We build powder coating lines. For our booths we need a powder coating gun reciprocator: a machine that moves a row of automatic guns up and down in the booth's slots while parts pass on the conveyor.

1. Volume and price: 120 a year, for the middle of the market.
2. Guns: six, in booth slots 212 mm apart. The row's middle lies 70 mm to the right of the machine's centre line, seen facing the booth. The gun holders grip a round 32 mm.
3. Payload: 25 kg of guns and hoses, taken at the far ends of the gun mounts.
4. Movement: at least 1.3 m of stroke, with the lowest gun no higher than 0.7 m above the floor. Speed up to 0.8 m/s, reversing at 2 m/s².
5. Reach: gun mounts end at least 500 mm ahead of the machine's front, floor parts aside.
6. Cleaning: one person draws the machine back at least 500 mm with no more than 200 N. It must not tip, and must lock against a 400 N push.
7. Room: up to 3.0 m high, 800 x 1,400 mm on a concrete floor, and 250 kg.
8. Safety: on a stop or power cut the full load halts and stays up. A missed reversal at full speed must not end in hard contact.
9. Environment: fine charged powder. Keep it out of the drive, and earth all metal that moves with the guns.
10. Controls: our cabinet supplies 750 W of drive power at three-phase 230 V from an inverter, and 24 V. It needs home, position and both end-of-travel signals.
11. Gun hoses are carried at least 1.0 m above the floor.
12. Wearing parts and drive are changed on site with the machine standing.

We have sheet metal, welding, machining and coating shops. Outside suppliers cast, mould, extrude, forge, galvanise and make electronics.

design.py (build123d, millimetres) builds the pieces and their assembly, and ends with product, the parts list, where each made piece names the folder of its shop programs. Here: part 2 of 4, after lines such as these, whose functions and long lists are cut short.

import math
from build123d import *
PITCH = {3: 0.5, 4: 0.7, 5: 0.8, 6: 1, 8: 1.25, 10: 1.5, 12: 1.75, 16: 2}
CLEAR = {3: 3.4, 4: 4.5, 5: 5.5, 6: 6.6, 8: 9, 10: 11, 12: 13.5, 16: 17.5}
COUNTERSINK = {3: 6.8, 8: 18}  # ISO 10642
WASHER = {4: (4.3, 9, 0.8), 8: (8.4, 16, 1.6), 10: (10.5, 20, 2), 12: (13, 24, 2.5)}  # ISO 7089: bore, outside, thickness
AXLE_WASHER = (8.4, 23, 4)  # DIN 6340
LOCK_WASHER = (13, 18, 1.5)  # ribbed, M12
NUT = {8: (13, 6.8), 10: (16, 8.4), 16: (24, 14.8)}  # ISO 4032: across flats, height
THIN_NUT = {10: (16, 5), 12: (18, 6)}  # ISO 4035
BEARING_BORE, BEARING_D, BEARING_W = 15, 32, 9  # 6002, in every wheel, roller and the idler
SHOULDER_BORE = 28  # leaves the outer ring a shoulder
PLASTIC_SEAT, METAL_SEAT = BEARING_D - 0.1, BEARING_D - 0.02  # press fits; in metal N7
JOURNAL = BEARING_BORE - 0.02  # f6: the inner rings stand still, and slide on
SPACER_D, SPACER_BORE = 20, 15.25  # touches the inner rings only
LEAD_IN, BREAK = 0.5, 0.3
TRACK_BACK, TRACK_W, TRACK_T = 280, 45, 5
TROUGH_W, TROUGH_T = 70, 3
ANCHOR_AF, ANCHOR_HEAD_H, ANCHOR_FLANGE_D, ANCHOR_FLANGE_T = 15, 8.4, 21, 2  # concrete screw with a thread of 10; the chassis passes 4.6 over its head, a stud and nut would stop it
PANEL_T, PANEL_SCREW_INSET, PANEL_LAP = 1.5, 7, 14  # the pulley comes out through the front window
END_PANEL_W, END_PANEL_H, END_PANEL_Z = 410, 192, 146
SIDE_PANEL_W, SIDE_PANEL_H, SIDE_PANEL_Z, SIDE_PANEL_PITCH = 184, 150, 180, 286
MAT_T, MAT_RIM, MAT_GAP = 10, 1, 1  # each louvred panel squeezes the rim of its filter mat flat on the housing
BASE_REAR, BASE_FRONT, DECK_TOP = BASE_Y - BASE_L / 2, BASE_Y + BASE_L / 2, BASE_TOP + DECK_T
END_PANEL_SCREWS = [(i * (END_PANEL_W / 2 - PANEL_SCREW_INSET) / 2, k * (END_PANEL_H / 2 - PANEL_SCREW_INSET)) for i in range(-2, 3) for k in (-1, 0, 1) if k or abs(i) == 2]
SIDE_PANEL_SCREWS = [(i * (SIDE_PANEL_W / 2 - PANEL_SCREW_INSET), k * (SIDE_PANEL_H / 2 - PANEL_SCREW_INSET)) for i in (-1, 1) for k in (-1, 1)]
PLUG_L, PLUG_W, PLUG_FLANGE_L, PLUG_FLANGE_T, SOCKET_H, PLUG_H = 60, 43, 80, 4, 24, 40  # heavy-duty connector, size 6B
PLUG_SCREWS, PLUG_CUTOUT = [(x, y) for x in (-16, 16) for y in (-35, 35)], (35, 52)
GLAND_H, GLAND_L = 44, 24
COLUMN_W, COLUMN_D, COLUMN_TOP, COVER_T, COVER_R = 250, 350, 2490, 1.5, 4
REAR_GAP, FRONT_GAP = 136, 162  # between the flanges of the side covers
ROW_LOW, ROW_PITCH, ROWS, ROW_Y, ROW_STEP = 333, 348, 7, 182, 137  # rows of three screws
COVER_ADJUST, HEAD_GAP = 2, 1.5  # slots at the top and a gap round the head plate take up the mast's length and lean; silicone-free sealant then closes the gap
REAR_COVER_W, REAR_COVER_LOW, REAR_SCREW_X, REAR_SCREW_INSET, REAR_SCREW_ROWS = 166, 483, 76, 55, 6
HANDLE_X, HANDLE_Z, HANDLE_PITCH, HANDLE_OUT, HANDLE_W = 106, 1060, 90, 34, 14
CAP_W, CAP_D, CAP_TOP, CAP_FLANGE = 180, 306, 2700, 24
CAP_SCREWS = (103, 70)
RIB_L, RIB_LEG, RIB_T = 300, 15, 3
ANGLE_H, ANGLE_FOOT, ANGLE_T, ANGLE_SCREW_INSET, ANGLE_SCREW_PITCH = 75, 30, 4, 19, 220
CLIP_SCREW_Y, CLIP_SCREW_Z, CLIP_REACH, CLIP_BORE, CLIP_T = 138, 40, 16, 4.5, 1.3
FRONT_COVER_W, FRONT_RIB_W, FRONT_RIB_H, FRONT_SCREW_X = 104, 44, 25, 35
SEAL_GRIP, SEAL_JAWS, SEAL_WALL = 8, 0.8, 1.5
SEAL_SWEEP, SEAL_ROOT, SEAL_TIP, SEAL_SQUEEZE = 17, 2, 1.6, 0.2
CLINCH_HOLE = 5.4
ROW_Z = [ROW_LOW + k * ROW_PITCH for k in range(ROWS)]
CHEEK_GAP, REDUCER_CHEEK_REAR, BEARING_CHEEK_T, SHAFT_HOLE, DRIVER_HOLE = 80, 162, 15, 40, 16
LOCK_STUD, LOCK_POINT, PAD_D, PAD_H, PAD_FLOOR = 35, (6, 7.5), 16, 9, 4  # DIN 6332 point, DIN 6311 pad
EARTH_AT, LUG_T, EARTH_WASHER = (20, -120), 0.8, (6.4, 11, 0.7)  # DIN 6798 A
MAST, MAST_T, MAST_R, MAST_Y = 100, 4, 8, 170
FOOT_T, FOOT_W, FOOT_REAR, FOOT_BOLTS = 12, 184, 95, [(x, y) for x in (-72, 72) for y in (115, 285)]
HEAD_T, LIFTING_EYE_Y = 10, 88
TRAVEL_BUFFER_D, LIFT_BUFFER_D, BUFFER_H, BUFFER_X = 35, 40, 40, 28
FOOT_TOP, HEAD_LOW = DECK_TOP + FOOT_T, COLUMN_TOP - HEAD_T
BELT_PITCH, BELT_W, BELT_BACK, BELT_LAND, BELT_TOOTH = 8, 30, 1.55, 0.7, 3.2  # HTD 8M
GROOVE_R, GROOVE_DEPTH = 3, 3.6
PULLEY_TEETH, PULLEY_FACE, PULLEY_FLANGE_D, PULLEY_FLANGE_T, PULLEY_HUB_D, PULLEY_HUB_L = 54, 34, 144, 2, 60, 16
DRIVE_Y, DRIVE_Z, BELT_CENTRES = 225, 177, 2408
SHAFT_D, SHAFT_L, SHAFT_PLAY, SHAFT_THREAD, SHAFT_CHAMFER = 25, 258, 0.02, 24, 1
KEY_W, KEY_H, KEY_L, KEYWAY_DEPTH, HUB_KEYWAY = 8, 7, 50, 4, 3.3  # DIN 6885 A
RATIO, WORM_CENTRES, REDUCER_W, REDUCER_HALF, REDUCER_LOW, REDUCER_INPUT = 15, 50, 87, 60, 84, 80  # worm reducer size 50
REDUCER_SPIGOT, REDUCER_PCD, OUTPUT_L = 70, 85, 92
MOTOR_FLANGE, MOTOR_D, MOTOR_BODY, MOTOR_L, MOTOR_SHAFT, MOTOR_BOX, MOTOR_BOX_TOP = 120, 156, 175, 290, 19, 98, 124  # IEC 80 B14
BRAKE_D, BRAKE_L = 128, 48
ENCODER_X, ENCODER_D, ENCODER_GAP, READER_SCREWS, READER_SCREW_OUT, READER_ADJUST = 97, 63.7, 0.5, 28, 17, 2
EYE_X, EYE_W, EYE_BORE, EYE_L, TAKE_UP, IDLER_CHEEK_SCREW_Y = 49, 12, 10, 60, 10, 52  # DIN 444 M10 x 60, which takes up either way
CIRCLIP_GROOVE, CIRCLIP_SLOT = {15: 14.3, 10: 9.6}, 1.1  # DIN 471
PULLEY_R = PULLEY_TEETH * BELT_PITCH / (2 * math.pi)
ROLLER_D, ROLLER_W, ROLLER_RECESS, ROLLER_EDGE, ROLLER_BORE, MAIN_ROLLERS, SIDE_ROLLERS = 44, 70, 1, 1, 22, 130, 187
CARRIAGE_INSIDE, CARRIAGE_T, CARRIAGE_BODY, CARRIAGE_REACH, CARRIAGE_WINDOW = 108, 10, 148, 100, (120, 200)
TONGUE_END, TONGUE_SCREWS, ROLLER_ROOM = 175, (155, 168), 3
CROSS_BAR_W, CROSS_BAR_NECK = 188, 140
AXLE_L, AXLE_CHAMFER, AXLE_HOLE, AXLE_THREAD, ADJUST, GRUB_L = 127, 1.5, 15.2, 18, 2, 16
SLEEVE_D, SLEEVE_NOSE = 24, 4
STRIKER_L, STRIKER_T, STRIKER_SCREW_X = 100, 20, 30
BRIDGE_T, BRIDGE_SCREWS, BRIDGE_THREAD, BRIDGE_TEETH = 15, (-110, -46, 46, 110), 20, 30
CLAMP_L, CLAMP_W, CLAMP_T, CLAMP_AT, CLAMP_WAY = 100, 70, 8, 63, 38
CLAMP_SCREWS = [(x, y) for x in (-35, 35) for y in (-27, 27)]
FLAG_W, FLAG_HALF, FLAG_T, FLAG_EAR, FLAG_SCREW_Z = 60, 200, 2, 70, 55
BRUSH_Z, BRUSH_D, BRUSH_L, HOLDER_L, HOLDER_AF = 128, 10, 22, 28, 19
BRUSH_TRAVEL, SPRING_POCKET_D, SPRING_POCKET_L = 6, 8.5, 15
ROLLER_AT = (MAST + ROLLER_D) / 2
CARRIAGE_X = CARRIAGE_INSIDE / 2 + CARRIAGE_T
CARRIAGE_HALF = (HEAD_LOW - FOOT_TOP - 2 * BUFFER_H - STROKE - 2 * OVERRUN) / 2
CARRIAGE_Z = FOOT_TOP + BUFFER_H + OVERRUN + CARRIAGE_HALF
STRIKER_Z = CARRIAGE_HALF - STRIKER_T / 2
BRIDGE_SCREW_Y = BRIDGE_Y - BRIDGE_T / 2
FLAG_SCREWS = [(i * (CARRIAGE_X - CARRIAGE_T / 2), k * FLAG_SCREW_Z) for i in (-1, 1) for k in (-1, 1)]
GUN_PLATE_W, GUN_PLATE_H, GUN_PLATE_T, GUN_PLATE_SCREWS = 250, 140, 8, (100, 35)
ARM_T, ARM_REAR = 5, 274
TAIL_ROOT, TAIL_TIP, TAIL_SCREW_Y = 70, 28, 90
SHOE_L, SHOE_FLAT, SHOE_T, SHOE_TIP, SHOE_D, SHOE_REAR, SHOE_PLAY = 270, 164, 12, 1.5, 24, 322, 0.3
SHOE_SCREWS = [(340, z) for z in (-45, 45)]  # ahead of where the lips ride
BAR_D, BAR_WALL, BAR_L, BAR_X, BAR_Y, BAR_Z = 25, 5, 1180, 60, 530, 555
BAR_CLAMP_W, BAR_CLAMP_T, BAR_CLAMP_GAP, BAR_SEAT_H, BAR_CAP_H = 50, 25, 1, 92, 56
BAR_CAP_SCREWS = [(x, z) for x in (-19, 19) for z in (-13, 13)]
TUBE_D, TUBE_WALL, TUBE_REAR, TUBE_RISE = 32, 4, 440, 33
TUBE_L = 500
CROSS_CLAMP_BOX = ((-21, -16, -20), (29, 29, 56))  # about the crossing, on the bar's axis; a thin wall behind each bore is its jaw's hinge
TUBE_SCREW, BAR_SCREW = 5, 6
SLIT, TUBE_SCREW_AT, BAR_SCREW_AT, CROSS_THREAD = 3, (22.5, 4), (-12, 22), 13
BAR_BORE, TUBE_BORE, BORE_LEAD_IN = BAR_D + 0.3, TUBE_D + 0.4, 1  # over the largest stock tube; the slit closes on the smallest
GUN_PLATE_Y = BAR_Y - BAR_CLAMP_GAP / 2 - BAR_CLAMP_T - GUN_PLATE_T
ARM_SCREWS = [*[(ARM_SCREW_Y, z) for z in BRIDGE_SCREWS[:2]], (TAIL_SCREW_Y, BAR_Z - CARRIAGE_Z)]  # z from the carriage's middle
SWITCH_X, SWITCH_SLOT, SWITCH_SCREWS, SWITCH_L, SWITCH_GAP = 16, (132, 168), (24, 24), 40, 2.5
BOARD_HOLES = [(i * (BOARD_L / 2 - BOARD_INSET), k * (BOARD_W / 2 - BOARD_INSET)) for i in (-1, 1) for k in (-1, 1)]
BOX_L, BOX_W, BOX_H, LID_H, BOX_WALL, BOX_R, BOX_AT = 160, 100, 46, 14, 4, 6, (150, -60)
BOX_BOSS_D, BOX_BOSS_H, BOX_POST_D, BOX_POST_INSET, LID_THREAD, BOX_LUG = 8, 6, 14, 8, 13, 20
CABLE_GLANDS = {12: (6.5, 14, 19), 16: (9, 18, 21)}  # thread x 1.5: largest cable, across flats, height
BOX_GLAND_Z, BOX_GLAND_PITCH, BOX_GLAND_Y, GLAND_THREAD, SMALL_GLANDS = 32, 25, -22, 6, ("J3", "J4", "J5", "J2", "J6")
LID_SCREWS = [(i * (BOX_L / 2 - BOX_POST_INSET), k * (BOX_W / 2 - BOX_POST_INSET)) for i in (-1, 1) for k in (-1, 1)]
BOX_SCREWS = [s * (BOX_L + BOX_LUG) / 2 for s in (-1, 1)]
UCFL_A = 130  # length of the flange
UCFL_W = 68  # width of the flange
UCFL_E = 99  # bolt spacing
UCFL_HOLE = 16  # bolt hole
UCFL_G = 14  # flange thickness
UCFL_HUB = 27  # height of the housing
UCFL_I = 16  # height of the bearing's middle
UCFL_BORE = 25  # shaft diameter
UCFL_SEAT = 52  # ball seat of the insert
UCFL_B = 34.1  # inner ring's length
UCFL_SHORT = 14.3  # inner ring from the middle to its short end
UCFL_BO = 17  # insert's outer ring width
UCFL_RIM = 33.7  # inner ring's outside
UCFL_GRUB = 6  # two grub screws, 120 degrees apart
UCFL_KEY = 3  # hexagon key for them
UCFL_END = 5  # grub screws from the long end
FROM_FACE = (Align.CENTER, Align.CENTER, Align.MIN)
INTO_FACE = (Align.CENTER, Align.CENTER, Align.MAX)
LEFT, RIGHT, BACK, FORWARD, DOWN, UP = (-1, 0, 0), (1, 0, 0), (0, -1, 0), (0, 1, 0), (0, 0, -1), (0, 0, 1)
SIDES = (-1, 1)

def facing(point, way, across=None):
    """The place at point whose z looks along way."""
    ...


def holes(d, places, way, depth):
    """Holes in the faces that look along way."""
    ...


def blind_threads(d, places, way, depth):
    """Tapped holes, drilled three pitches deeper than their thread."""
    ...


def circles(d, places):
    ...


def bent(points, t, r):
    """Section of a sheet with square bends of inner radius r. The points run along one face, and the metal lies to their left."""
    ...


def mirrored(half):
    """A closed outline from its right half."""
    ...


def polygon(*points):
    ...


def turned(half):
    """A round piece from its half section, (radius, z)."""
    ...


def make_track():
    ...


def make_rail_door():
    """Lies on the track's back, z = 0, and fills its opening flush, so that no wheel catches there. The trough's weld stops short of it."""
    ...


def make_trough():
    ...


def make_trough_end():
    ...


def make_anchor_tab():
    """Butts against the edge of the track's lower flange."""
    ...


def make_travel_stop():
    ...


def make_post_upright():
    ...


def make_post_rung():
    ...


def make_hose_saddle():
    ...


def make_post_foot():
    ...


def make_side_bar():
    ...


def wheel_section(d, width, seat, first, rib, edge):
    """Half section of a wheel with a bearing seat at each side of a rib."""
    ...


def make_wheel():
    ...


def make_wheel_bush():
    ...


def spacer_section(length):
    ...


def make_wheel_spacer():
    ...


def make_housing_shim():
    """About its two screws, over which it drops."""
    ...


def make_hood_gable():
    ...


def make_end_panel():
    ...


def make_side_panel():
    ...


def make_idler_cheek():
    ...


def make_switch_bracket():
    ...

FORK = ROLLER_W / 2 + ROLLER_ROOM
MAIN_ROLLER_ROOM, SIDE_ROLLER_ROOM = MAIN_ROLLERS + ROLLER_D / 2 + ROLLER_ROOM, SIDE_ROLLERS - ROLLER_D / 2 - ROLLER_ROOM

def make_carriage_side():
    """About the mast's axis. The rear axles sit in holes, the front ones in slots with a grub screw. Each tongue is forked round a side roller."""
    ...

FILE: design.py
def make_cross_bar():
    """Stands on both carriage sides and arches over a main roller. The left axle sits in a hole, the right one in a slot with a grub screw."""
    neck, wing = CROSS_BAR_NECK / 2, CROSS_BAR_W / 2
    with BuildPart() as bar:
        with BuildSketch(Plane.XZ):
            add(polygon(*mirrored([(FORK, MAIN_ROLLER_ROOM), (FORK, CARRIAGE_BODY), (neck, CARRIAGE_BODY), (neck, SIDE_ROLLER_ROOM), (wing, TONGUE_END), (wing, CARRIAGE_HALF)])))
            circles(AXLE_HOLE, [(-ROLLER_AT, SIDE_ROLLERS)])
            with Locations((ROLLER_AT, SIDE_ROLLERS)):
                SlotCenterToCenter(2 * ADJUST, AXLE_HOLE, mode=Mode.SUBTRACT)
            circles(8, [(s * STRIKER_SCREW_X, STRIKER_Z) for s in SIDES])
        extrude(amount=CARRIAGE_T / 2, both=True)
        holes(CLEAR[6], [(s * (CARRIAGE_X - CARRIAGE_T / 2), CARRIAGE_T / 2, z) for s in SIDES for z in TONGUE_SCREWS], FORWARD, CARRIAGE_T)
        holes(5, [(wing, 0, SIDE_ROLLERS)], RIGHT, wing - ROLLER_AT)
    return bar.part


def make_striker():
    """Meets two buffers with their whole faces."""
    with BuildPart() as striker:
        Box(STRIKER_L, LIFT_BUFFER_D, STRIKER_T)
        holes(CLEAR[8], [(s * STRIKER_SCREW_X, LIFT_BUFFER_D / 2, 0) for s in SIDES], FORWARD, LIFT_BUFFER_D)
    return striker.part


def make_switch_flag():
    """Long enough to keep a limit tripped right up to the buffers."""
    upper = mirrored([(CARRIAGE_X, FLAG_EAR), (FLAG_W / 2, FLAG_EAR), (FLAG_W / 2, FLAG_HALF)])
    with BuildPart() as flag:
        with BuildSketch(Plane.XZ) as face:
            add(polygon(*upper, *[(x, -z) for x, z in reversed(upper)]))
            fillet(face.vertices(), 4)
            circles(CLEAR[5], FLAG_SCREWS)
        extrude(amount=FLAG_T)
    return flag.part


ROLLER_SEAT = ROLLER_RECESS + BEARING_W
ROLLER_RIB, ROLLER_RELIEF = ROLLER_W - 2 * ROLLER_SEAT, 1
SLEEVE_L = (CARRIAGE_INSIDE - ROLLER_W) / 2 + ROLLER_RECESS
SLEEVE_OUTSIDE = [(SLEEVE_D / 2 - BREAK, 0), (SLEEVE_D / 2, BREAK), (SLEEVE_D / 2, SLEEVE_L - SLEEVE_NOSE - (SLEEVE_D - SPACER_D) / 2),
                  (SPACER_D / 2, SLEEVE_L - SLEEVE_NOSE), (SPACER_D / 2, SLEEVE_L - BREAK), (SPACER_D / 2 - BREAK, SLEEVE_L)]


def make_roller():
    """Its narrow middle keeps the spacer in line for the axle."""
    section = wheel_section(ROLLER_D, ROLLER_W, PLASTIC_SEAT, ROLLER_SEAT, ROLLER_RIB, ROLLER_EDGE)
    low, top = ROLLER_SEAT + ROLLER_RELIEF, ROLLER_W - ROLLER_SEAT - ROLLER_RELIEF
    middle = [(SHOULDER_BORE / 2, top), (ROLLER_BORE / 2, top), (ROLLER_BORE / 2, low), (SHOULDER_BORE / 2, low)]
    return turned([*section[:9], *middle, *section[9:]])


def make_roller_axle():
    """A plain pin, which is drawn out sideways to change a roller. Its screws clamp plates, sleeves, inner rings and spacer into one stack."""
    with BuildPart() as axle:
        Cylinder(JOURNAL / 2, AXLE_L)
        chamfer(axle.edges().filter_by(GeomType.CIRCLE), AXLE_CHAMFER)
        for s in SIDES:
            blind_threads(8, [(0, 0, s * AXLE_L / 2)], (0, 0, s), AXLE_THREAD)
    return axle.part


def make_roller_sleeve():
    """The wide end bears on the plate, the nose on the inner ring."""
    return turned([(SPACER_BORE / 2, 0), *SLEEVE_OUTSIDE, (SPACER_BORE / 2, SLEEVE_L)])


def make_roller_spacer():
    return turned(spacer_section(ROLLER_RIB))


BRIDGE_GROOVES = [(k - (BRIDGE_TEETH - 1) / 2) * BELT_PITCH for k in range(BRIDGE_TEETH)]
BRIDGE_L, CLAMP_WAY_DEPTH = BRIDGE_TEETH * BELT_PITCH + 2, BELT_LAND + BELT_BACK
BRIDGE_THREADS = [(s * CLAMP_AT + x, y) for s in SIDES for x, y in CLAMP_SCREWS]


def make_belt_bridge():
    """Its face, z = 0, is open to the front. Each end of the belt is laid into fifteen grooves for HTD 8M teeth, under a clamp of its own."""
    with BuildPart() as groove:
        with BuildSketch(Plane.XY.offset(GROOVE_R - GROOVE_DEPTH)) as plan:
            SlotCenterToCenter(BELT_W, 2 * GROOVE_R, rotation=90)
        extrude(amount=GROOVE_DEPTH)
        revolve(split(plan.sketch, bisect_by=Plane.YZ, mode=Mode.PRIVATE), axis=Axis((0, 0, GROOVE_R - GROOVE_DEPTH), FORWARD), revolution_arc=180)
    with BuildPart() as bridge:
        Box(BRIDGE_L, CARRIAGE_INSIDE, BRIDGE_T, align=INTO_FACE)
        Box(BRIDGE_L, CLAMP_WAY, CLAMP_WAY_DEPTH, align=INTO_FACE, mode=Mode.SUBTRACT)
        with Locations(*[(x, 0, -CLAMP_WAY_DEPTH) for x in BRIDGE_GROOVES]):
            add(groove.part, mode=Mode.SUBTRACT)
        holes(6, [(x, y, 0) for x, y in BRIDGE_THREADS], UP, BRIDGE_T)
        for s in SIDES:
            blind_threads(8, [(x, s * CARRIAGE_INSIDE / 2, -BRIDGE_T / 2) for x in BRIDGE_SCREWS], (0, s, 0), BRIDGE_THREAD)
    return bridge.part


def make_belt_clamp():
    with BuildPart() as clamp:
        Box(CLAMP_L, CLAMP_W, CLAMP_T, align=FROM_FACE)
        holes(CLEAR[6], [(x, y, CLAMP_T) for x, y in CLAMP_SCREWS], UP, CLAMP_T)
    return clamp.part


# ---------------------------------------------------------------- gun bar

def make_arm():
    """The right arm; the left one is the same piece turned over. Its tail reaches the back of the carriage side and keeps the guns level in a brake stop.

    The face on the carriage is left bare, and its five screws are tightened to 25 N m.
    """
    out, end = GUN_PLATE_W / 2 - CARRIAGE_X, TAIL_SCREW_Y - TAIL_TIP / 2
    upper = [(GUN_PLATE_Y, GUN_PLATE_H / 2), (ARM_REAR, GUN_PLATE_H / 2), (ARM_REAR, TAIL_ROOT / 2), (end, TAIL_TIP / 2)]
    screws = [*ARM_SCREWS, *[(BRIDGE_SCREW_Y, z) for z in BRIDGE_SCREWS[:2]]]
    with BuildPart() as arm:
        with BuildSketch():
            add(bent([(out, GUN_PLATE_Y), (0, GUN_PLATE_Y), (0, end)], ARM_T, ARM_T))
        extrude(amount=GUN_PLATE_H / 2, both=True)
        with BuildSketch(Plane.YZ) as side:
            add(polygon(*upper, *[(y, -z) for y, z in reversed(upper)]))
            fillet(side.vertices().filter_by_position(Axis.X, end, ARM_REAR), ARM_T)
        extrude(amount=out, mode=Mode.INTERSECT)
        holes(CLEAR[8], [(0, y, CARRIAGE_Z + z - BAR_Z) for y, z in screws], LEFT, ARM_T)
        holes(CLEAR[8], [(GUN_PLATE_SCREWS[0] - CARRIAGE_X, GUN_PLATE_Y, s * GUN_PLATE_SCREWS[1]) for s in SIDES], FORWARD, ARM_T)
        holes(3, [(0, y, z) for y, z in SHOE_SCREWS], LEFT, ARM_T)
    return arm.part


SHOE_SIDE = [(SHOE_TIP / 2, -SHOE_L / 2), (SHOE_T / 2, -SHOE_FLAT / 2), (SHOE_T / 2, SHOE_FLAT / 2), (SHOE_TIP / 2, SHOE_L / 2)]
SHOE_SLOT = GUN_PLATE_H - 1  # between the centres of its round ends


def make_arm_shoe():
    """Sheathes the arm where it passes the slot. Its points part the lips at 6 degrees, so that they ride on acetal and meet no edge"""
    with BuildPart() as shoe:
        with BuildSketch(Plane.XZ):
            add(polygon(*mirrored(SHOE_SIDE)))
            SlotCenterToCenter(SHOE_SLOT, ARM_T + SHOE_PLAY, rotation=90, mode=Mode.SUBTRACT)
        extrude(amount=-SHOE_D)
        with Locations(*[facing((SHOE_T / 2, y - SHOE_REAR, z), RIGHT) for y, z in SHOE_SCREWS]):
            CounterSinkHole(CLEAR[3] / 2, COUNTERSINK[3] / 2, depth=SHOE_T / 2, counter_sink_angle=90)
    return shoe.part


GUN_PLATE_BOLTS = [(i * GUN_PLATE_SCREWS[0], k * GUN_PLATE_SCREWS[1]) for i in SIDES for k in SIDES]


def make_gun_plate():
    with BuildPart() as plate:
        with BuildSketch(Plane.XZ):
            RectangleRounded(GUN_PLATE_W, GUN_PLATE_H, 2)
            with Locations((0, TUBE_RISE)):  # a gun tube may pass anywhere between the arms
                SlotOverall(2 * CARRIAGE_X, TUBE_D + 6, mode=Mode.SUBTRACT)
            circles(CLEAR[8], GUN_PLATE_BOLTS)
        extrude(amount=-GUN_PLATE_T)
    return plate.part


def bar_clamp_half(height):
    """About the bar's axis z."""
    with BuildPart() as half:
        with BuildSketch():
            with Locations((0, BAR_CLAMP_GAP / 2)):
                Rectangle(height, BAR_CLAMP_T, align=(Align.CENTER, Align.MIN))
            Circle(BAR_D / 2, mode=Mode.SUBTRACT)
        extrude(amount=BAR_CLAMP_W / 2, both=True)
    return half.part


def make_bar_seat():
    with BuildPart() as seat:
        add(bar_clamp_half(BAR_SEAT_H))
        holes(8, [(x, BAR_CLAMP_GAP / 2, z) for x, z in BAR_CAP_SCREWS + [(s * GUN_PLATE_SCREWS[1], 0) for s in SIDES]], BACK, BAR_CLAMP_T)
    return seat.part


def make_bar_cap():
    """Its screws are tightened to 25 N m, so that a full payload at the tubes' ends doesn't turn the bar in a brake stop."""
    with BuildPart() as cap:
        add(bar_clamp_half(BAR_CAP_H))
        holes(CLEAR[8], [(x, BAR_CLAMP_GAP / 2, z) for x, z in BAR_CAP_SCREWS], BACK, BAR_CLAMP_T)
    return cap.part


def tube(d, wall, length):
    with BuildPart() as piece:
        with BuildSketch():
            Circle(d / 2)
            Circle(d / 2 - wall, mode=Mode.SUBTRACT)
        extrude(amount=length)
    return piece.part


def make_gun_bar():
    return tube(BAR_D, BAR_WALL, BAR_L)


def make_gun_tube():
    return tube(TUBE_D, TUBE_WALL, TUBE_L)


def make_cross_clamp():
    """Each bore is slit to one face, and a screw across the slit draws it shut. The bar's screw, of class 10.9, keeps the gun level, and is tightened to 13 N m."""
    (x0, y0, z0), (x1, y1, z1) = CROSS_CLAMP_BOX
    with BuildPart() as clamp:
        with Locations((x0, y0, z0)):
            Box(x1 - x0, y1 - y0, z1 - z0, align=Align.MIN)
        for bore, mouth in ((BAR_BORE, facing((x1, 0, 0), RIGHT)), (TUBE_BORE, facing((0, y1, TUBE_RISE), FORWARD))):
            with Locations(mouth):
                CounterSinkHole(bore / 2, bore / 2 + BORE_LEAD_IN, counter_sink_angle=90)
        with Locations((x0, 0, -SLIT / 2), (0, y0, TUBE_RISE - SLIT / 2)):
            Box(x1 - x0, y1 - y0, SLIT, align=Align.MIN, mode=Mode.SUBTRACT)
        holes(CLEAR[TUBE_SCREW], [(*TUBE_SCREW_AT, z1)], UP, z1 - TUBE_RISE)
        blind_threads(TUBE_SCREW, [(*TUBE_SCREW_AT, TUBE_RISE - SLIT / 2)], UP, CROSS_THREAD)
        holes(CLEAR[BAR_SCREW], [(*BAR_SCREW_AT, z0)], DOWN, -z0)
        blind_threads(BAR_SCREW, [(*BAR_SCREW_AT, SLIT / 2)], DOWN, CROSS_THREAD)
    return clamp.part


# ---------------------------------------------------------------- column casing

REAR_COVER_H = HEAD_LOW - REAR_COVER_LOW
REAR_SCREW_Z = [REAR_COVER_LOW + REAR_SCREW_INSET + k * (REAR_COVER_H - 2 * REAR_SCREW_INSET) / (REAR_SCREW_ROWS - 1) for k in range(REAR_SCREW_ROWS)]
ROW_YS = [ROW_Y + k * ROW_STEP for k in (-1, 0, 1)]


def make_right_cover():
    x = COLUMN_W / 2
    with BuildPart() as cover:
        with BuildSketch(Plane.XY.offset(DECK_TOP)):
            add(bent([(REAR_GAP / 2, 0), (x, 0), (x, COLUMN_D), (FRONT_GAP / 2, COLUMN_D)], COVER_T, COVER_R))
        extrude(amount=COLUMN_TOP - DECK_TOP)
        with Locations((0, 0, HEAD_LOW)):  # the head plate's dark edge lies open above the rear cover
            Box(REAR_COVER_W, 2 * COVER_T, HEAD_T, align=FROM_FACE, mode=Mode.SUBTRACT)
        holes(CLEAR[4], [(x, y, z) for y in ROW_YS for z in ROW_Z[:-1]], RIGHT, COVER_T)
        with BuildSketch(Plane.YZ.offset(x)):
            with Locations(*[(y, ROW_Z[-1]) for y in ROW_YS]):
                SlotCenterToCenter(2 * COVER_ADJUST, CLEAR[4], rotation=90)
        extrude(amount=-COVER_T, mode=Mode.SUBTRACT)
        holes(CLINCH_HOLE, [(REAR_SCREW_X, 0, z) for z in REAR_SCREW_Z], BACK, COVER_T)
        holes(CLEAR[5], [(HANDLE_X, 0, HANDLE_Z + s * HANDLE_PITCH / 2) for s in SIDES], BACK, COVER_T)
    return cover.part


def make_left_cover():
    with BuildPart() as cover:
        add(make_right_cover())
        mirror(about=Plane.YZ, mode=Mode.REPLACE)
    return cover.part


def make_cover_rib():
    with BuildPart() as rib:
        with BuildSketch():
            Rectangle(RIB_LEG, RIB_LEG, align=Align.MIN)
            with Locations((RIB_T, RIB_T)):
                Rectangle(RIB_LEG, RIB_LEG, align=Align.MIN, mode=Mode.SUBTRACT)
        extrude(amount=RIB_L / 2, both=True)
        holes(4, [(0, (RIB_LEG + RIB_T) / 2, y - ROW_Y) for y in ROW_YS], LEFT, RIB_T)
    return rib.part


def make_casing_angle():
    with BuildPart() as angle:
        with BuildSketch(Plane.XZ):
            add(bent([(-ANGLE_FOOT, 0), (0, 0), (0, ANGLE_H)], ANGLE_T, ANGLE_T))
        extrude(amount=RIB_L / 2, both=True)
        holes(4, [(0, y - ROW_Y, ROW_LOW - DECK_TOP) for y in ROW_YS], RIGHT, ANGLE_T)
        holes(4, [(0, s * CLIP_SCREW_Y, CLIP_SCREW_Z) for s in SIDES], RIGHT, ANGLE_T)
        holes(CLEAR[4], [(-ANGLE_SCREW_INSET, s * ANGLE_SCREW_PITCH / 2, 0) for s in SIDES], DOWN, ANGLE_T)
    return angle.part


def make_rear_cover():
    """In one piece: a seam would let powder in."""
    with BuildPart() as cover:
        with BuildSketch(Plane.XZ):
            RectangleRounded(REAR_COVER_W, REAR_COVER_H, 1.5)
            circles(CLEAR[4], [(s * REAR_SCREW_X, z - REAR_COVER_LOW - REAR_COVER_H / 2) for s in SIDES for z in REAR_SCREW_Z])
        extrude(amount=COVER_T)
    return cover.part


FRONT_SCREWS = [(s * FRONT_SCREW_X, z) for z in (DECK_TOP + FOOT_T / 2, COLUMN_TOP - HEAD_T / 2) for s in SIDES]


def make_front_cover():
    """Lies between the two slots. A rib stiffens it and leaves its edges free for the seals."""
    with BuildPart() as cover:
        with BuildSketch(Plane.XY.offset(DECK_TOP)):
            add(bent(mirrored([(FRONT_COVER_W / 2, 0), (FRONT_RIB_W / 2, 0), (FRONT_RIB_W / 2, FRONT_RIB_H)]), COVER_T, COVER_R))
        extrude(amount=COLUMN_TOP - DECK_TOP)
        holes(CLEAR[4], [(x, 0, z) for x, z in FRONT_SCREWS[:2]], FORWARD, COVER_T)
        with BuildSketch(Plane.XZ):
            with Locations(*[(x, COLUMN_TOP) for x, z in FRONT_SCREWS[2:]]):
                SlotCenterToCenter(HEAD_T + 2 * COVER_ADJUST, CLEAR[4], rotation=90)
        extrude(amount=COVER_T, mode=Mode.SUBTRACT)
    return cover.part


SEAL_L = HEAD_LOW - DECK_TOP - 2 * COVER_ADJUST
SEAL_REACH, SEAL_BACK = (FRONT_GAP - FRONT_COVER_W) / 4 + SEAL_SQUEEZE, SEAL_JAWS / 2 + SEAL_WALL
SEAL_JAW = [(0, SEAL_JAWS / 2), (SEAL_GRIP, SEAL_JAWS / 2), (SEAL_GRIP, SEAL_BACK), (-SEAL_WALL, SEAL_BACK)]
SEAL_LIP = [(-SEAL_WALL, SEAL_ROOT - SEAL_BACK), (-SEAL_REACH, SEAL_TIP / 2 - SEAL_SWEEP), (-SEAL_REACH, -SEAL_TIP / 2 - SEAL_SWEEP)]
SEAL_SECTION = [*SEAL_JAW, *SEAL_LIP, *[(x, -y) for x, y in reversed(SEAL_JAW)]]


def make_slot_seal():
    """Is pushed onto a cover's edge. Two lips meet in a V in each slot, and the shoe swings each aside by 6 as it passes"""
    with BuildPart() as seal:
        with BuildSketch():
            add(polygon(*SEAL_SECTION))
        extrude(amount=SEAL_L)
    return seal.part


CAP_H = CAP_TOP - COLUMN_TOP


def make_cap_shell():
    with BuildPart() as shell:
        with BuildSketch(Plane.YZ):
            add(bent([(CAP_D / 2, 0), (CAP_D / 2, CAP_H), (-CAP_D / 2, CAP_H), (-CAP_D / 2, 0)], COVER_T, COVER_T))
        extrude(amount=CAP_W / 2, both=True)
    return shell.part


def make_cap_side():
    half, top = CAP_D / 2 - COVER_T, CAP_H - COVER_T
    with BuildPart() as side:
        with BuildSketch(Plane.XZ):
            add(bent([(-COVER_T, top), (-COVER_T, 0), (CAP_FLANGE, 0)], COVER_T, COVER_T))
        extrude(amount=half, both=True)
        fillet(side.edges().filter_by(Axis.X).group_by(Axis.Z)[-1], COVER_T + 0.5)
        holes(CLEAR[5], [(CAP_SCREWS[0] - CAP_W / 2, s * CAP_SCREWS[1], 0) for s in SIDES], DOWN, COVER_T)
    return side.part


# ---------------------------------------------------------------- bought parts

def ring(bore, outside, height):
    return tube(outside, (outside - bore) / 2, height)


def socket(across, z, depth):
    with BuildSketch(Plane.XY.offset(z)) as hexagon:
        RegularPolygon(across / 2, 6, major_radius=False)
    extrude(hexagon.sketch, amount=-depth, mode=Mode.SUBTRACT)


def shank(d, length):
    return [(0, -length), (d / 2 - 0.6, -length), (d / 2, 0.6 - length)]


def make_cap_screw(d, length):
    head, key = {3: (5.5, 2.5), 4: (7, 3), 5: (8.5, 4), 6: (10, 5), 8: (13, 6), 10: (16, 8), 12: (18, 10)}[d]
    with BuildPart() as screw:
        add(turned([*shank(d, length), (d / 2, 0), (head / 2, 0), (head / 2, 0.9 * d), (head / 2 - 0.1 * d, d), (0, d)]))
        socket(key, d, 0.55 * d)
    return screw.part


def make_button_screw(d, length):
    head, height, key = {4: (7.6, 2.2, 2.5), 5: (9.5, 2.75, 3), 6: (10.5, 3.3, 4), 8: (14, 4.4, 5)}[d]
    with BuildPart() as screw:
        with BuildSketch(Plane.XZ):
            with BuildLine():
                Polyline((0.22 * head, height), (0, height), *shank(d, length), (d / 2, 0), (head / 2, 0), (head / 2, 0.15 * height))
                RadiusArc((head / 2, 0.15 * height), (0.22 * head, height), -0.6 * head)
            make_face()
        revolve(axis=Axis.Z)
        socket(key, height, 0.6 * height)
    return screw.part


def make_countersunk_screw(d, length):
    with BuildPart() as screw:
        add(turned([*shank(d, length), (d / 2, -0.62 * d), (1.12 * d, 0), (0, 0)]))
        socket({3: 2, 8: 5}[d], 0, 0.44 * d)
    return screw.part


def make_set_screw(d, length):
    with BuildPart() as screw:
        add(turned([*shank(d, length), (d / 2, 0), (0, 0)]))
        socket(d / 2, 0, 0.4 * length)
    return screw.part


def make_nut(d, across, height):
    with BuildPart() as nut:
        with BuildSketch():
            RegularPolygon(across / 2, 6, major_radius=False)
        extrude(amount=height)
        add(turned([(d / 2, 0), (across / 2, 0), (0.6 * across, 0.08 * across), (0.6 * across, height - 0.08 * across), (across / 2, height), (d / 2, height)]), mode=Mode.INTERSECT)
    return nut.part


def make_clinch_nut():
    return turned([(2, -0.9), (CLINCH_HOLE / 2, -0.9), (CLINCH_HOLE / 2, 0), (3.95, 0), (3.95, 2), (2, 2)])


def make_bearing_inner():
    return ring(BEARING_BORE, 20.4, BEARING_W)


def make_bearing_outer():
    return turned([(10.25, 0.3), (13.6, 0.3), (13.6, 0), (BEARING_D / 2, 0), (BEARING_D / 2, BEARING_W), (13.6, BEARING_W), (13.6, BEARING_W - 0.3), (10.25, BEARING_W - 0.3)])


def make_circlip(d):
    inner, lug, back = CIRCLIP_GROOVE[d] / 2, {15: 3.6, 10: 3.3}[d], {15: 2.2, 10: 1.8}[d]
    with BuildPart() as clip:
        with BuildSketch():
            with Locations((0, 0.2 * back)):
                Circle(inner + 0.8 * back)
            Rectangle(10, inner + lug, align=(Align.CENTER, Align.MAX))
            Circle(inner + lug - 0.1, mode=Mode.INTERSECT)
            Circle(inner, mode=Mode.SUBTRACT)
            Rectangle(3.2, d, align=(Align.CENTER, Align.MAX), mode=Mode.SUBTRACT)
            circles(1.5, [(s * 3.2, -inner - 0.8) for s in SIDES])
        extrude(amount=1)
    return clip.part


def make_key():
    with BuildPart() as key:
        with BuildSketch():
            SlotOverall(KEY_L, KEY_W)
        extrude(amount=KEY_H)
    return key.part


def make_anchor(grip):
    # Only down to the floor, without the 60 in the concrete
    with BuildPart() as anchor:
        with BuildSketch():
            RegularPolygon(ANCHOR_AF / 2, 6, major_radius=False)
        extrude(amount=ANCHOR_HEAD_H)
        add(turned([(0, 0), (ANCHOR_AF, 0), (ANCHOR_AF / 2 + 2, ANCHOR_HEAD_H - 1), (ANCHOR_AF / 2, ANCHOR_HEAD_H), (0, ANCHOR_HEAD_H)]), mode=Mode.INTERSECT)
        Cylinder(ANCHOR_FLANGE_D / 2, ANCHOR_FLANGE_T, align=FROM_FACE)
        Cylinder(5, grip, align=INTO_FACE)
    return anchor.part


def make_buffer(d):
    r = d / 2
    return turned([*shank(8, 10), (4, 0), (r, 0), (r, BUFFER_H - 2), (r - 2, BUFFER_H), (0, BUFFER_H)])


def make_star_knob():
    point, length = LOCK_POINT[0] / 2, LOCK_POINT[1]
    with BuildPart() as knob:
        with BuildSketch(Plane.XY.offset(13)) as star:
            Circle(20)
            with PolarLocations(22.4, 7):
                Circle(6, mode=Mode.SUBTRACT)
            fillet(star.vertices(), 2.4)
        extrude(amount=13)
        add(turned([(0, -LOCK_STUD), (point, -LOCK_STUD), (point, length - LOCK_STUD), (4, length - LOCK_STUD), (4, 0), (7, 0), (7, 14), (0, 14)]))
    return knob.part


def make_thrust_pad():
    point = LOCK_POINT[0] / 2
    return turned([(0, 0), (PAD_D / 2, 0), (PAD_D / 2, 3), (6, 5), (6, PAD_H), (point, PAD_H), (point, PAD_FLOOR), (0, PAD_FLOOR)])

def make_cable_clip():
    """A P-clip: its screw stands at the origin, and its loop lies toward -x."""
    r = CLIP_BORE / 2 + CLIP_T
    with BuildPart() as clip:
        with BuildSketch(Plane.XZ):
            add(polygon((-CLIP_REACH, 0), (5, 0), (5, 2 * CLIP_T), (-CLIP_REACH, 2 * CLIP_T)))
            with Locations((-CLIP_REACH, r)):
                Circle(r)
                Circle(CLIP_BORE / 2, mode=Mode.SUBTRACT)
        extrude(amount=5, both=True)
        holes(CLEAR[4], [(0, 0, 0)], DOWN, 2 * CLIP_T)
    return clip.part


def make_lifting_eye():
    with BuildPart() as eye:
        add(turned([*shank(16, 27), (8, 0), (17.5, 0), (17.5, 5.4), (4, 12), (0, 12)]))
        with Locations(Location((0, 0, 30.5), (90, 0, 0))):
            Torus(24.5, 7)
    return eye.part


def make_eye_bolt():
    """The eye's axis is x, and the shank points to -z."""
    with BuildPart() as bolt:
        add(turned([*shank(10, EYE_L), (5, 0), (0, 0)]))
        with Locations(Rotation(0, 90, 0)):
            Cylinder(EYE_BORE, EYE_W)
            Cylinder(EYE_BORE / 2, EYE_W, mode=Mode.SUBTRACT)
    return bolt.part


def make_handle():
    """Stands on z = 0, along y."""
    with BuildPart() as handle:
        with BuildSketch(Plane.YZ) as side:
            Rectangle(HANDLE_PITCH + 14, HANDLE_OUT, align=(Align.CENTER, Align.MIN))
            Rectangle(HANDLE_PITCH - 14, HANDLE_OUT - 11, align=(Align.CENTER, Align.MIN), mode=Mode.SUBTRACT)
            fillet(side.vertices().group_by(Axis.Y)[1], 7)
            fillet(side.vertices().group_by(Axis.Y)[-1], 17)
        extrude(amount=HANDLE_W / 2, both=True)
        fillet([e for f in handle.faces().filter_by(Axis.X) for e in f.edges() if e.center().Z > 1], 3)
        holes(5, [(0, s * HANDLE_PITCH / 2, 0) for s in SIDES], DOWN, 12)
    return handle.part


def make_connector_socket():
    with BuildPart() as base:
        with BuildSketch():
            RectangleRounded(PLUG_W, PLUG_FLANGE_L, 4)
            circles(CLEAR[4], PLUG_SCREWS)
        extrude(amount=PLUG_FLANGE_T)
        with BuildSketch():
            RectangleRounded(PLUG_W, PLUG_L, 5)
        extrude(amount=SOCKET_H)
        Box(PLUG_CUTOUT[0] - 6, PLUG_CUTOUT[1] - 6, 12, align=INTO_FACE)  # the insert's terminals
        with Locations(*[(s * (PLUG_W / 2 + 1), 0, SOCKET_H - 7) for s in SIDES]):  # the locking lever
            Box(2, 44, 10)
    return base.part


def make_connector_plug():
    with BuildPart() as plug:
        with BuildSketch(Plane.XY.offset(SOCKET_H)):
            RectangleRounded(PLUG_W, PLUG_L, 5)
        extrude(amount=PLUG_H)
        fillet(plug.faces().sort_by(Axis.Z)[-1].edges(), 4)
        with BuildSketch(Plane.XZ.offset(PLUG_L / 2)):  # a gland for two cables
            with Locations((0, GLAND_H)):
                RegularPolygon(12, 6, major_radius=False, rotation=30)
        extrude(amount=GLAND_L / 3)
        with Locations(facing((0, -PLUG_L / 2, GLAND_H), BACK)):
            Cylinder(11.5, GLAND_L, align=FROM_FACE)
    return plug.part


def belt_point(s, h):
    """The point s along the belt, from where its front run leaves the pulley, and h outside its pitch line."""
    r, wrap = PULLEY_R + h, math.pi * PULLEY_R
    side, s = (1, s) if s < BELT_CENTRES + wrap else (-1, s - BELT_CENTRES - wrap)
    turn = max(s - BELT_CENTRES, 0) / PULLEY_R
    return side * r * math.cos(turn), BELT_CENTRES / 2 + side * (min(s, BELT_CENTRES) - BELT_CENTRES / 2 + r * math.sin(turn))


BELT_TEETH = 2 * BELT_CENTRES // BELT_PITCH + PULLEY_TEETH


def make_belt():
    """The two ends butt in the middle of the bridge."""
    tooth = [(-2.8, 0), (-1.3, BELT_TOOTH), (1.3, BELT_TOOTH), (2.8, 0)]  # a round tooth with straight flanks
    inside = [belt_point((k + 0.5) * BELT_PITCH + u, -BELT_LAND - depth) for k in range(BELT_TEETH) for u, depth in tooth]
    with BuildSketch() as back:
        with Locations((0, BELT_CENTRES / 2)):
            SlotCenterToCenter(BELT_CENTRES, 2 * (PULLEY_R + BELT_BACK), rotation=90)
    with BuildPart() as belt:
        extrude(Plane.YZ.offset(-BELT_W / 2) * Face(back.wire(), [Wire.make_polygon(inside)]), amount=BELT_W, dir=RIGHT, clean=False)
    return belt.part


def keyed_bore(length):
    Cylinder(SHAFT_D / 2, length, mode=Mode.SUBTRACT)
    Box(SHAFT_D / 2 + HUB_KEYWAY, KEY_W, length, align=(Align.MIN, Align.CENTER, Align.CENTER), mode=Mode.SUBTRACT)


PULLEY_SCREW_Z = PULLEY_FACE / 2 + PULLEY_FLANGE_T + PULLEY_HUB_L / 2


def make_drive_pulley():
    with BuildPart() as pulley:
        with BuildSketch():
            Circle(PULLEY_R - BELT_LAND)
            with PolarLocations(PULLEY_R - BELT_LAND, PULLEY_TEETH, 180 / PULLEY_TEETH):
                SlotOverall(2 * GROOVE_DEPTH, 2 * GROOVE_R, mode=Mode.SUBTRACT)
        extrude(amount=PULLEY_FACE / 2, both=True)
        with Locations(*[(0, 0, s * (PULLEY_FACE + PULLEY_FLANGE_T) / 2) for s in SIDES]):
            Cylinder(PULLEY_FLANGE_D / 2, PULLEY_FLANGE_T)
        with Locations((0, 0, PULLEY_SCREW_Z)):
            Cylinder(PULLEY_HUB_D / 2, PULLEY_HUB_L)
        keyed_bore(100)
        holes(8, [(PULLEY_HUB_D / 2, 0, PULLEY_SCREW_Z)], RIGHT, PULLEY_HUB_D / 2)
        with PolarLocations(REDUCER_PCD / 2, 4, 45):  # in line with the bearing cheek's, for a driver to the reducer's screws
            Hole(DRIVER_HOLE / 2)
    return pulley.part


REDUCER_SCREWS = [(i * REDUCER_PCD / 2 * math.sqrt(0.5), k * REDUCER_PCD / 2 * math.sqrt(0.5)) for i in SIDES for k in SIDES]


def make_reducer_housing():
    """About the output's axis x; the worm lies below it, along y."""
    worm = facing((0, 0, -WORM_CENTRES), BACK)
    with BuildPart() as housing:
        with BuildSketch(Plane.YZ):
            with Locations((0, (REDUCER_HALF - REDUCER_LOW) / 2)):
                RectangleRounded(2 * REDUCER_HALF, REDUCER_HALF + REDUCER_LOW, 12)
        extrude(amount=REDUCER_W / 2, both=True)
        with Locations(*[(x, 0, REDUCER_HALF) for x in range(-24, 25, 12)]):  # cooling ribs
            Box(7, 2 * REDUCER_HALF, 14, mode=Mode.SUBTRACT)
        with Locations(Rotation(0, 90, 0)):
            Cylinder(REDUCER_SPIGOT / 2, OUTPUT_L)
        with Locations(worm):
            Cylinder(32, REDUCER_INPUT, align=FROM_FACE)
            with Locations((0, 0, REDUCER_INPUT - 10)):
                Cylinder(MOTOR_FLANGE / 2, 10, align=FROM_FACE)
                with PolarLocations(50, 4, 45):  # the motor's screws
                    Cylinder(5, 4, align=INTO_FACE)
            with Locations((0, 0, -REDUCER_HALF + 6)):
                Cylinder(12.6, 3 * REDUCER_HALF, align=FROM_FACE, mode=Mode.SUBTRACT)
        with Locations(Rotation(0, 90, 0)):
            Cylinder(38, 26, mode=Mode.SUBTRACT)
            Cylinder(20.05, OUTPUT_L, mode=Mode.SUBTRACT)
        holes(8, [(REDUCER_W / 2, y, z) for y, z in REDUCER_SCREWS], RIGHT, 14)
    return housing.part


def make_worm_wheel():
    # With the hollow output shaft and without its teeth
    with BuildPart() as wheel:
        Cylinder(20, OUTPUT_L)
        Cylinder(37, 25.8)
        keyed_bore(OUTPUT_L)
    return wheel.part


def make_worm():
    # In the motor's coordinates and without its thread
    return turned([(MOTOR_SHAFT / 2, 0), (12.5, 0), (12.5, REDUCER_INPUT + REDUCER_HALF - 6.1), (0, REDUCER_INPUT + REDUCER_HALF - 6.1), (0, 40), (MOTOR_SHAFT / 2, 40)])


MOTOR_SHIELD, MOTOR_BOX_Z, MOTOR_GLAND_Y = -42, -105, 98


def make_motor_housing():
    """The flange lies on z = 0, the shaft points to +z and the terminal box to +y."""
    with BuildPart() as housing:
        with BuildSketch(Plane.XY.offset(MOTOR_SHIELD)):
            Circle(0.44 * MOTOR_D)
            with PolarLocations(0.45 * MOTOR_D, 36):
                Rectangle(0.1 * MOTOR_D, 2.8)
            Circle(MOTOR_D / 2, mode=Mode.INTERSECT)
        extrude(amount=-MOTOR_BODY - MOTOR_SHIELD)
        with Locations((0, 0, MOTOR_SHIELD)):
            Cylinder(0.48 * MOTOR_D, 18, align=INTO_FACE)
            Cylinder(MOTOR_FLANGE / 2, -MOTOR_SHIELD, align=FROM_FACE)
        with Locations((0, MOTOR_BOX_TOP - 8, MOTOR_BOX_Z)):
            Box(MOTOR_BOX, 56, MOTOR_BOX, align=(Align.CENTER, Align.MAX, Align.CENTER))
            Box(MOTOR_BOX + 4, 8, MOTOR_BOX + 4, align=(Align.CENTER, Align.MIN, Align.CENTER))
        with Locations(*[facing((MOTOR_BOX / 2, MOTOR_GLAND_Y, MOTOR_BOX_Z + s * 22), RIGHT) for s in SIDES]):  # glands for motor and brake
            Cylinder(11, 16, align=FROM_FACE)
        Cylinder(MOTOR_SHAFT / 2 + 0.05, 2 * MOTOR_L, mode=Mode.SUBTRACT)
    return housing.part


def make_motor_cowl():
    length = MOTOR_L - MOTOR_BODY
    with BuildPart() as cowl:
        with Locations((0, 0, -MOTOR_L)):
            Cylinder(MOTOR_D / 2, length, align=FROM_FACE)
        fillet(cowl.edges().group_by(Axis.Z)[0], 8)
        with Locations((0, 0, 3 - MOTOR_L)):
            Cylinder(MOTOR_D / 2 - 4, length, align=FROM_FACE, mode=Mode.SUBTRACT)
        with BuildSketch(Plane.XY.offset(-MOTOR_L)):
            for r in (56, 47, 38, 29, 20):
                Circle(r + 3)
                Circle(r - 3, mode=Mode.SUBTRACT)
            with PolarLocations(0, 3):
                Rectangle(MOTOR_D, 6, mode=Mode.SUBTRACT)
        extrude(amount=4, mode=Mode.SUBTRACT)
    return cowl.part


def make_motor_shaft():
    """With the brake's friction disc and the fan."""
    with BuildPart() as shaft:
        with Locations((0, 0, 40)):
            Cylinder(MOTOR_SHAFT / 2, 40 + MOTOR_L - 14, align=INTO_FACE)
        with Locations((0, 0, -MOTOR_BODY - 5)):
            Cylinder(48, 9.6)
        with Locations((0, 0, 30 - MOTOR_L)):
            Cylinder(16, 25)
            with PolarLocations(38, 7):
                Box(50, 3, 25)
    return shaft.part


def make_motor_brake():
    """Coil, springs and armature, round the friction disc."""
    z = -MOTOR_BODY
    return turned([(52, z), (BRAKE_D / 2, z), (BRAKE_D / 2, z - BRAKE_L), (18, z - BRAKE_L), (18, z - 10), (52, z - 10)])


def make_ucfl_housing():
    with BuildPart() as housing:
        with BuildSketch():
            Circle(UCFL_W / 2)
            with Locations((-UCFL_E / 2, 0), (UCFL_E / 2, 0)):
                Circle((UCFL_A - UCFL_E) / 2)
            make_hull()
        extrude(amount=UCFL_G)
        fillet(housing.edges().group_by(Axis.Z)[-1], 1.5)
        with Locations((0, 0, UCFL_G)):
            Cone(UCFL_W / 2 - 2, 0.46 * UCFL_W, UCFL_HUB - UCFL_G, align=(Align.CENTER, Align.CENTER, Align.MIN))
        with Locations(Pos(0, 0, (UCFL_G + UCFL_HUB) / 2 + 1) * Rot(0, 0, -50) * Rot(0, 90, 0)):  # the grease nipple
            Cylinder(3.5, UCFL_W / 2 + 4, align=(Align.CENTER, Align.CENTER, Align.MIN))
            Cylinder(2.2, UCFL_W / 2 + 8, align=(Align.CENTER, Align.CENTER, Align.MIN))
        with Locations((0, 0, UCFL_I)):
            Sphere(UCFL_SEAT / 2 + 0.05, mode=Mode.SUBTRACT)  # the insert swivels in this seat
        with Locations((0, 0, UCFL_I / 2)):
            Box(UCFL_SEAT + 0.1, UCFL_BO + 0.6, UCFL_I, mode=Mode.SUBTRACT)  # the insert goes in here, turned on edge
        Cylinder(0.43 * UCFL_W, 0.7 * UCFL_G, mode=Mode.SUBTRACT)  # the back is hollow
        with Locations((-UCFL_E / 2, 0), (UCFL_E / 2, 0)):
            Cylinder(UCFL_HOLE / 2, 3 * UCFL_G, mode=Mode.SUBTRACT)
    return housing.part


def make_ucfl_outer_ring():
    with BuildPart() as ring:
        Sphere(UCFL_SEAT / 2)
        Cylinder(UCFL_SEAT, UCFL_BO, mode=Mode.INTERSECT)
        Cylinder(UCFL_RIM / 2 + 0.05, UCFL_BO, mode=Mode.SUBTRACT)
        with Locations((0, 0, -UCFL_BO / 2), (0, 0, UCFL_BO / 2)):
            Cylinder(0.2 * UCFL_RIM + 0.3 * UCFL_SEAT, 2.4, mode=Mode.SUBTRACT)  # the seals lie a little deep
    return Pos(0, 0, UCFL_I) * ring.part


def make_ucfl_inner_ring():
    with BuildPart() as ring:
        Cylinder(UCFL_RIM / 2, UCFL_B, align=(Align.CENTER, Align.CENTER, Align.MIN))
        chamfer(ring.edges().filter_by(GeomType.CIRCLE), 0.6)
        Cylinder(UCFL_BORE / 2, 3 * UCFL_B, mode=Mode.SUBTRACT)
        for turn in (-100, 20):
            side = Pos(0, 0, UCFL_B - UCFL_END) * Rot(0, 0, turn) * Pos(UCFL_RIM / 2, 0, 0) * Rot(0, 90, 0)
            with Locations(side):
                Cylinder(UCFL_GRUB / 2, 1.6, mode=Mode.SUBTRACT)  # a grub screw, just under the surface
            with BuildSketch(Plane(side)):
                RegularPolygon(UCFL_KEY / math.sqrt(3), 6)
            extrude(amount=-3, mode=Mode.SUBTRACT)
    return Pos(0, 0, UCFL_I - UCFL_SHORT) * ring.part


def make_encoder_ring():
    with BuildPart() as wheel:
        Cylinder(ENCODER_D / 2, 10, align=FROM_FACE)
        Cylinder(19.5, 18, align=FROM_FACE)
        Cylinder(SHAFT_D / 2, 40, mode=Mode.SUBTRACT)
        holes(4, [(-19.5, 0, 14)], LEFT, 19.5)
    return wheel.part


def make_encoder_reader():
    face = ENCODER_D / 2 + ENCODER_GAP
    with BuildPart() as reader:
        with BuildSketch():
            with Locations((face + 12.5, 0)):
                RectangleRounded(25, 35, 1.5)
            circles(CLEAR[3], [(face + READER_SCREW_OUT, s * READER_SCREWS / 2) for s in SIDES])
        extrude(amount=10)
        with Locations(facing((face + 25, 0, 5), RIGHT)):
            Cylinder(3.5, 4, align=FROM_FACE)
    return reader.part


def make_switch():
    """Its sensing face is z = 0."""
    return turned([*shank(12, SWITCH_L), (6, -0.5), (5.5, 0), (0, 0)])


def make_brush_holder():
    """Its collar bears on z = 0. The brush rides at the middle of its travel and follows the mast both ways; its spring sits in the pocket behind the guide"""
    guide = BRUSH_L - (CARRIAGE_INSIDE - MAST) / 2 + BRUSH_TRAVEL / 2
    with BuildPart() as holder:
        with BuildSketch():
            RegularPolygon(HOLDER_AF / 2, 6, major_radius=False)
        extrude(amount=6)
        add(turned([*shank(16, CARRIAGE_T), (8, HOLDER_L - 1), (7, HOLDER_L), (0, HOLDER_L)]))
        holes(BRUSH_D + 0.1, [(0, 0, -CARRIAGE_T)], DOWN, guide)
        holes(SPRING_POCKET_D, [(0, 0, guide - CARRIAGE_T)], DOWN, SPRING_POCKET_L)
    return holder.part


def make_earth_brush():
    # Pressed in by the mast, and without the spring and the braid behind it
    return turned([(0, 0), (BRUSH_D / 2 - 1, 0), (BRUSH_D / 2, 1), (BRUSH_D / 2, BRUSH_L), (0, BRUSH_L)])


BOX_GLANDS = {**{name: (12, ((k - 2) * BOX_GLAND_PITCH, BOX_W / 2, BOX_GLAND_Z), FORWARD) for k, name in enumerate(SMALL_GLANDS)},
              "J1": (16, (BOX_L / 2, BOX_GLAND_Y, BOX_GLAND_Z), RIGHT)}  # by the plug that it serves: thread, place and the way out


def box_shell(height):
    """Open at the top, with a post in each corner."""
    with BuildPart() as shell:
        with BuildSketch():
            RectangleRounded(BOX_L, BOX_W, BOX_R)
        extrude(amount=height)
        with BuildSketch(Plane.XY.offset(BOX_WALL)):
            Rectangle(BOX_L - 2 * BOX_WALL, BOX_W - 2 * BOX_WALL)
            circles(BOX_POST_D, LID_SCREWS)
        extrude(amount=height, mode=Mode.SUBTRACT)
    return shell.part


def make_board_box():
    with BuildPart() as box:
        add(box_shell(BOX_H))
        with BuildSketch():
            SlotCenterToCenter(BOX_L + BOX_LUG, BOX_LUG)
            circles(CLEAR[5], [(x, 0) for x in BOX_SCREWS])
        extrude(amount=BOX_WALL)
        with BuildSketch(Plane.XY.offset(BOX_WALL)):
            with Locations(*BOARD_HOLES):
                Circle(BOX_BOSS_D / 2)
                Circle(3 / 2, mode=Mode.SUBTRACT)
        extrude(amount=BOX_BOSS_H)
        holes(4, [(x, y, BOX_H) for x, y in LID_SCREWS], UP, LID_THREAD)
        for d, point, way in BOX_GLANDS.values():
            holes(d, [point], way, BOX_WALL)
    return box.part


def make_box_lid():
    """Lies on its back. The gasket in its rim isn't drawn"""
    with BuildPart() as lid:
        add(box_shell(LID_H))
        holes(CLEAR[4], [(x, y, LID_H) for x, y in LID_SCREWS], UP, LID_H)
    return lid.part


def make_cable_gland(d):
    """Its collar bears on z = 0."""
    bore, across, height = CABLE_GLANDS[d]
    with BuildPart() as gland:
        with BuildSketch(Plane.XY, Plane.XY.offset(height / 2)):
            RegularPolygon(across / 2, 6, major_radius=False)
        extrude(amount=height / 4)
        add(turned([*shank(d, GLAND_THREAD), (d / 2, height - 2), (d / 2 - 2, height), (0, height)]))
        Hole(bore / 2)
    return gland.part


def make_serrated_washer():
    bore, outside, t = EARTH_WASHER
    with BuildPart() as washer:
        with BuildSketch():
            Circle(outside / 2)
            Circle(bore / 2, mode=Mode.SUBTRACT)
            with PolarLocations(outside / 2, 12):
                Rectangle(2, 0.6, mode=Mode.SUBTRACT)
        extrude(amount=t)
    return washer.part


def make_bar_plug():
    """The bar's end lies on z = 0. Three soft ribs are 0.5 larger than its bore."""
    r, bore = BAR_D / 2, BAR_D / 2 - BAR_WALL
    ribs = [point for z in (-12, -8, -4) for point in ((bore - 1.2, z), (bore + 0.25, z + 0.6), (bore + 0.25, z + 1.2), (bore - 1.2, z + 1.2))]
    return turned([(0, 0), (bore - 3, 0), (bore - 3, -13), (bore - 1.2, -13), *ribs, (bore - 1.2, 0), (r, 0), (r, 2.5), (r - 1.5, 4), (0, 4)])


def make_filter_mat(width, height, screws):
    """Its rim lies on the housing, z = 0, under a louvred panel of the same size, and the rest fills the window."""
    inset = 2 * (PANEL_LAP + MAT_GAP)
    with BuildPart() as mat:
        with BuildSketch():
            Rectangle(width, height)
            circles(CLEAR[4], screws)
        extrude(amount=MAT_RIM)
        with BuildSketch():
            RectangleRounded(width - inset, height - inset, 8)
        extrude(amount=MAT_RIM - MAT_T)
    return mat.part


def make_earth_lug():
    with BuildPart() as lug:
        with BuildSketch():
            Circle(6)
            Rectangle(5, 12, align=(Align.CENTER, Align.MIN))
            Circle(3.2, mode=Mode.SUBTRACT)
        extrude(amount=LUG_T)
        with Locations(facing((0, 11, 2.6), FORWARD)):
            Cylinder(2.5, 10, align=FROM_FACE)
    return lug.part


# ---------------------------------------------------------------- assembly

def turn(side):
    """Turns a piece of the right side round for the left."""
    return Rot(0, 0, 0 if side > 0 else 180)


def copies(name, *numbers):
    """copies("Pin", 3) is Pin-1 to Pin-3, and copies("Pin", 4, 6) is Pin-4 to Pin-6."""
    return [f"{name}-{n}" for n in range(numbers[0] if len(numbers) > 1 else 1, numbers[-1] + 1)]


def put(what, way=None, travel=60):
    step = {"put": [what] if isinstance(what, str) else what}
    return {**step, "from": way, "travel": travel} if way else step


def pairs(name, count, way, travel=60):
    """Steps for copies of which the first half comes from the side opposite to way, and the second half from way."""
    return [put(copies(name, count // 2), tuple(-v for v in way), travel), put(copies(name, count // 2 + 1, count), way, travel)]


def bearing(n):
    return [f"Bearing inner ring-{n}", f"Bearing outer ring-{n}"]


def thread(d, start, end, male=False, pitch=None):
    return {"male": male, "d": d, "pitch": pitch or PITCH[d], "from": start, "to": end}


if __name__ == "__main__":
    track, trough, trough_end, travel_stop, rail_door = make_track(), make_trough(), make_trough_end(), make_travel_stop(), make_rail_door()
    upright, rung, saddle, post_foot = make_post_upright(), make_post_rung(), make_hose_saddle(), make_post_foot()
    side_bar, wheel, wheel_bush, anchor_tab, gable = make_side_bar(), make_wheel(), make_wheel_bush(), make_anchor_tab(), make_hood_gable()
    end_panel, side_panel, idler_cheek, switch_bracket = make_end_panel(), make_side_panel(), make_idler_cheek(), make_switch_bracket()
    carriage_side, cross_bar, roller, roller_axle, sleeve = make_carriage_side(), make_cross_bar(), make_roller(), make_roller_axle(), make_roller_sleeve()
    arm, bar_seat, bar_cap, cross_clamp, gun_tube = make_arm(), make_bar_seat(), make_bar_cap(), make_cross_clamp(), make_gun_tube()
    rib, casing_angle, seal, cap_side = make_cover_rib(), make_casing_angle(), make_slot_seal(), make_cap_side()
    inner_ring, outer_ring, key, eye_bolt, handle, switch = make_bearing_inner(), make_bearing_outer(), make_key(), make_eye_bolt(), make_handle(), make_switch()
    travel_buffer, lift_buffer, clip, lock_washer, axle_washer = make_buffer(TRAVEL_BUFFER_D), make_buffer(LIFT_BUFFER_D), make_cable_clip(), ring(*LOCK_WASHER), ring(*AXLE_WASHER)
    wheel_spacer, roller_spacer, shim, striker, belt_clamp, shoe = make_wheel_spacer(), make_roller_spacer(), make_housing_shim(), make_striker(), make_belt_clamp(), make_arm_shoe()
    holder, brush, small_gland, tab_anchor, trough_anchor = make_brush_holder(), make_earth_brush(), make_cable_gland(12), make_anchor(TRACK_T), make_anchor(TROUGH_T)
    clinch_nut, grub_screw, bar_plug = make_clinch_nut(), make_set_screw(5, GRUB_L), make_bar_plug()
    end_mat, side_mat = make_filter_mat(END_PANEL_W, END_PANEL_H, END_PANEL_SCREWS), make_filter_mat(SIDE_PANEL_W, SIDE_PANEL_H, SIDE_PANEL_SCREWS)
    circlip = {d: make_circlip(d) for d in CIRCLIP_GROOVE}
    washer = {d: ring(*sizes) for d, sizes in WASHER.items()}
    nut = {d: make_nut(d, *sizes) for d, sizes in NUT.items()}
    thin_nut = {d: make_nut(d, *sizes) for d, sizes in THIN_NUT.items()}
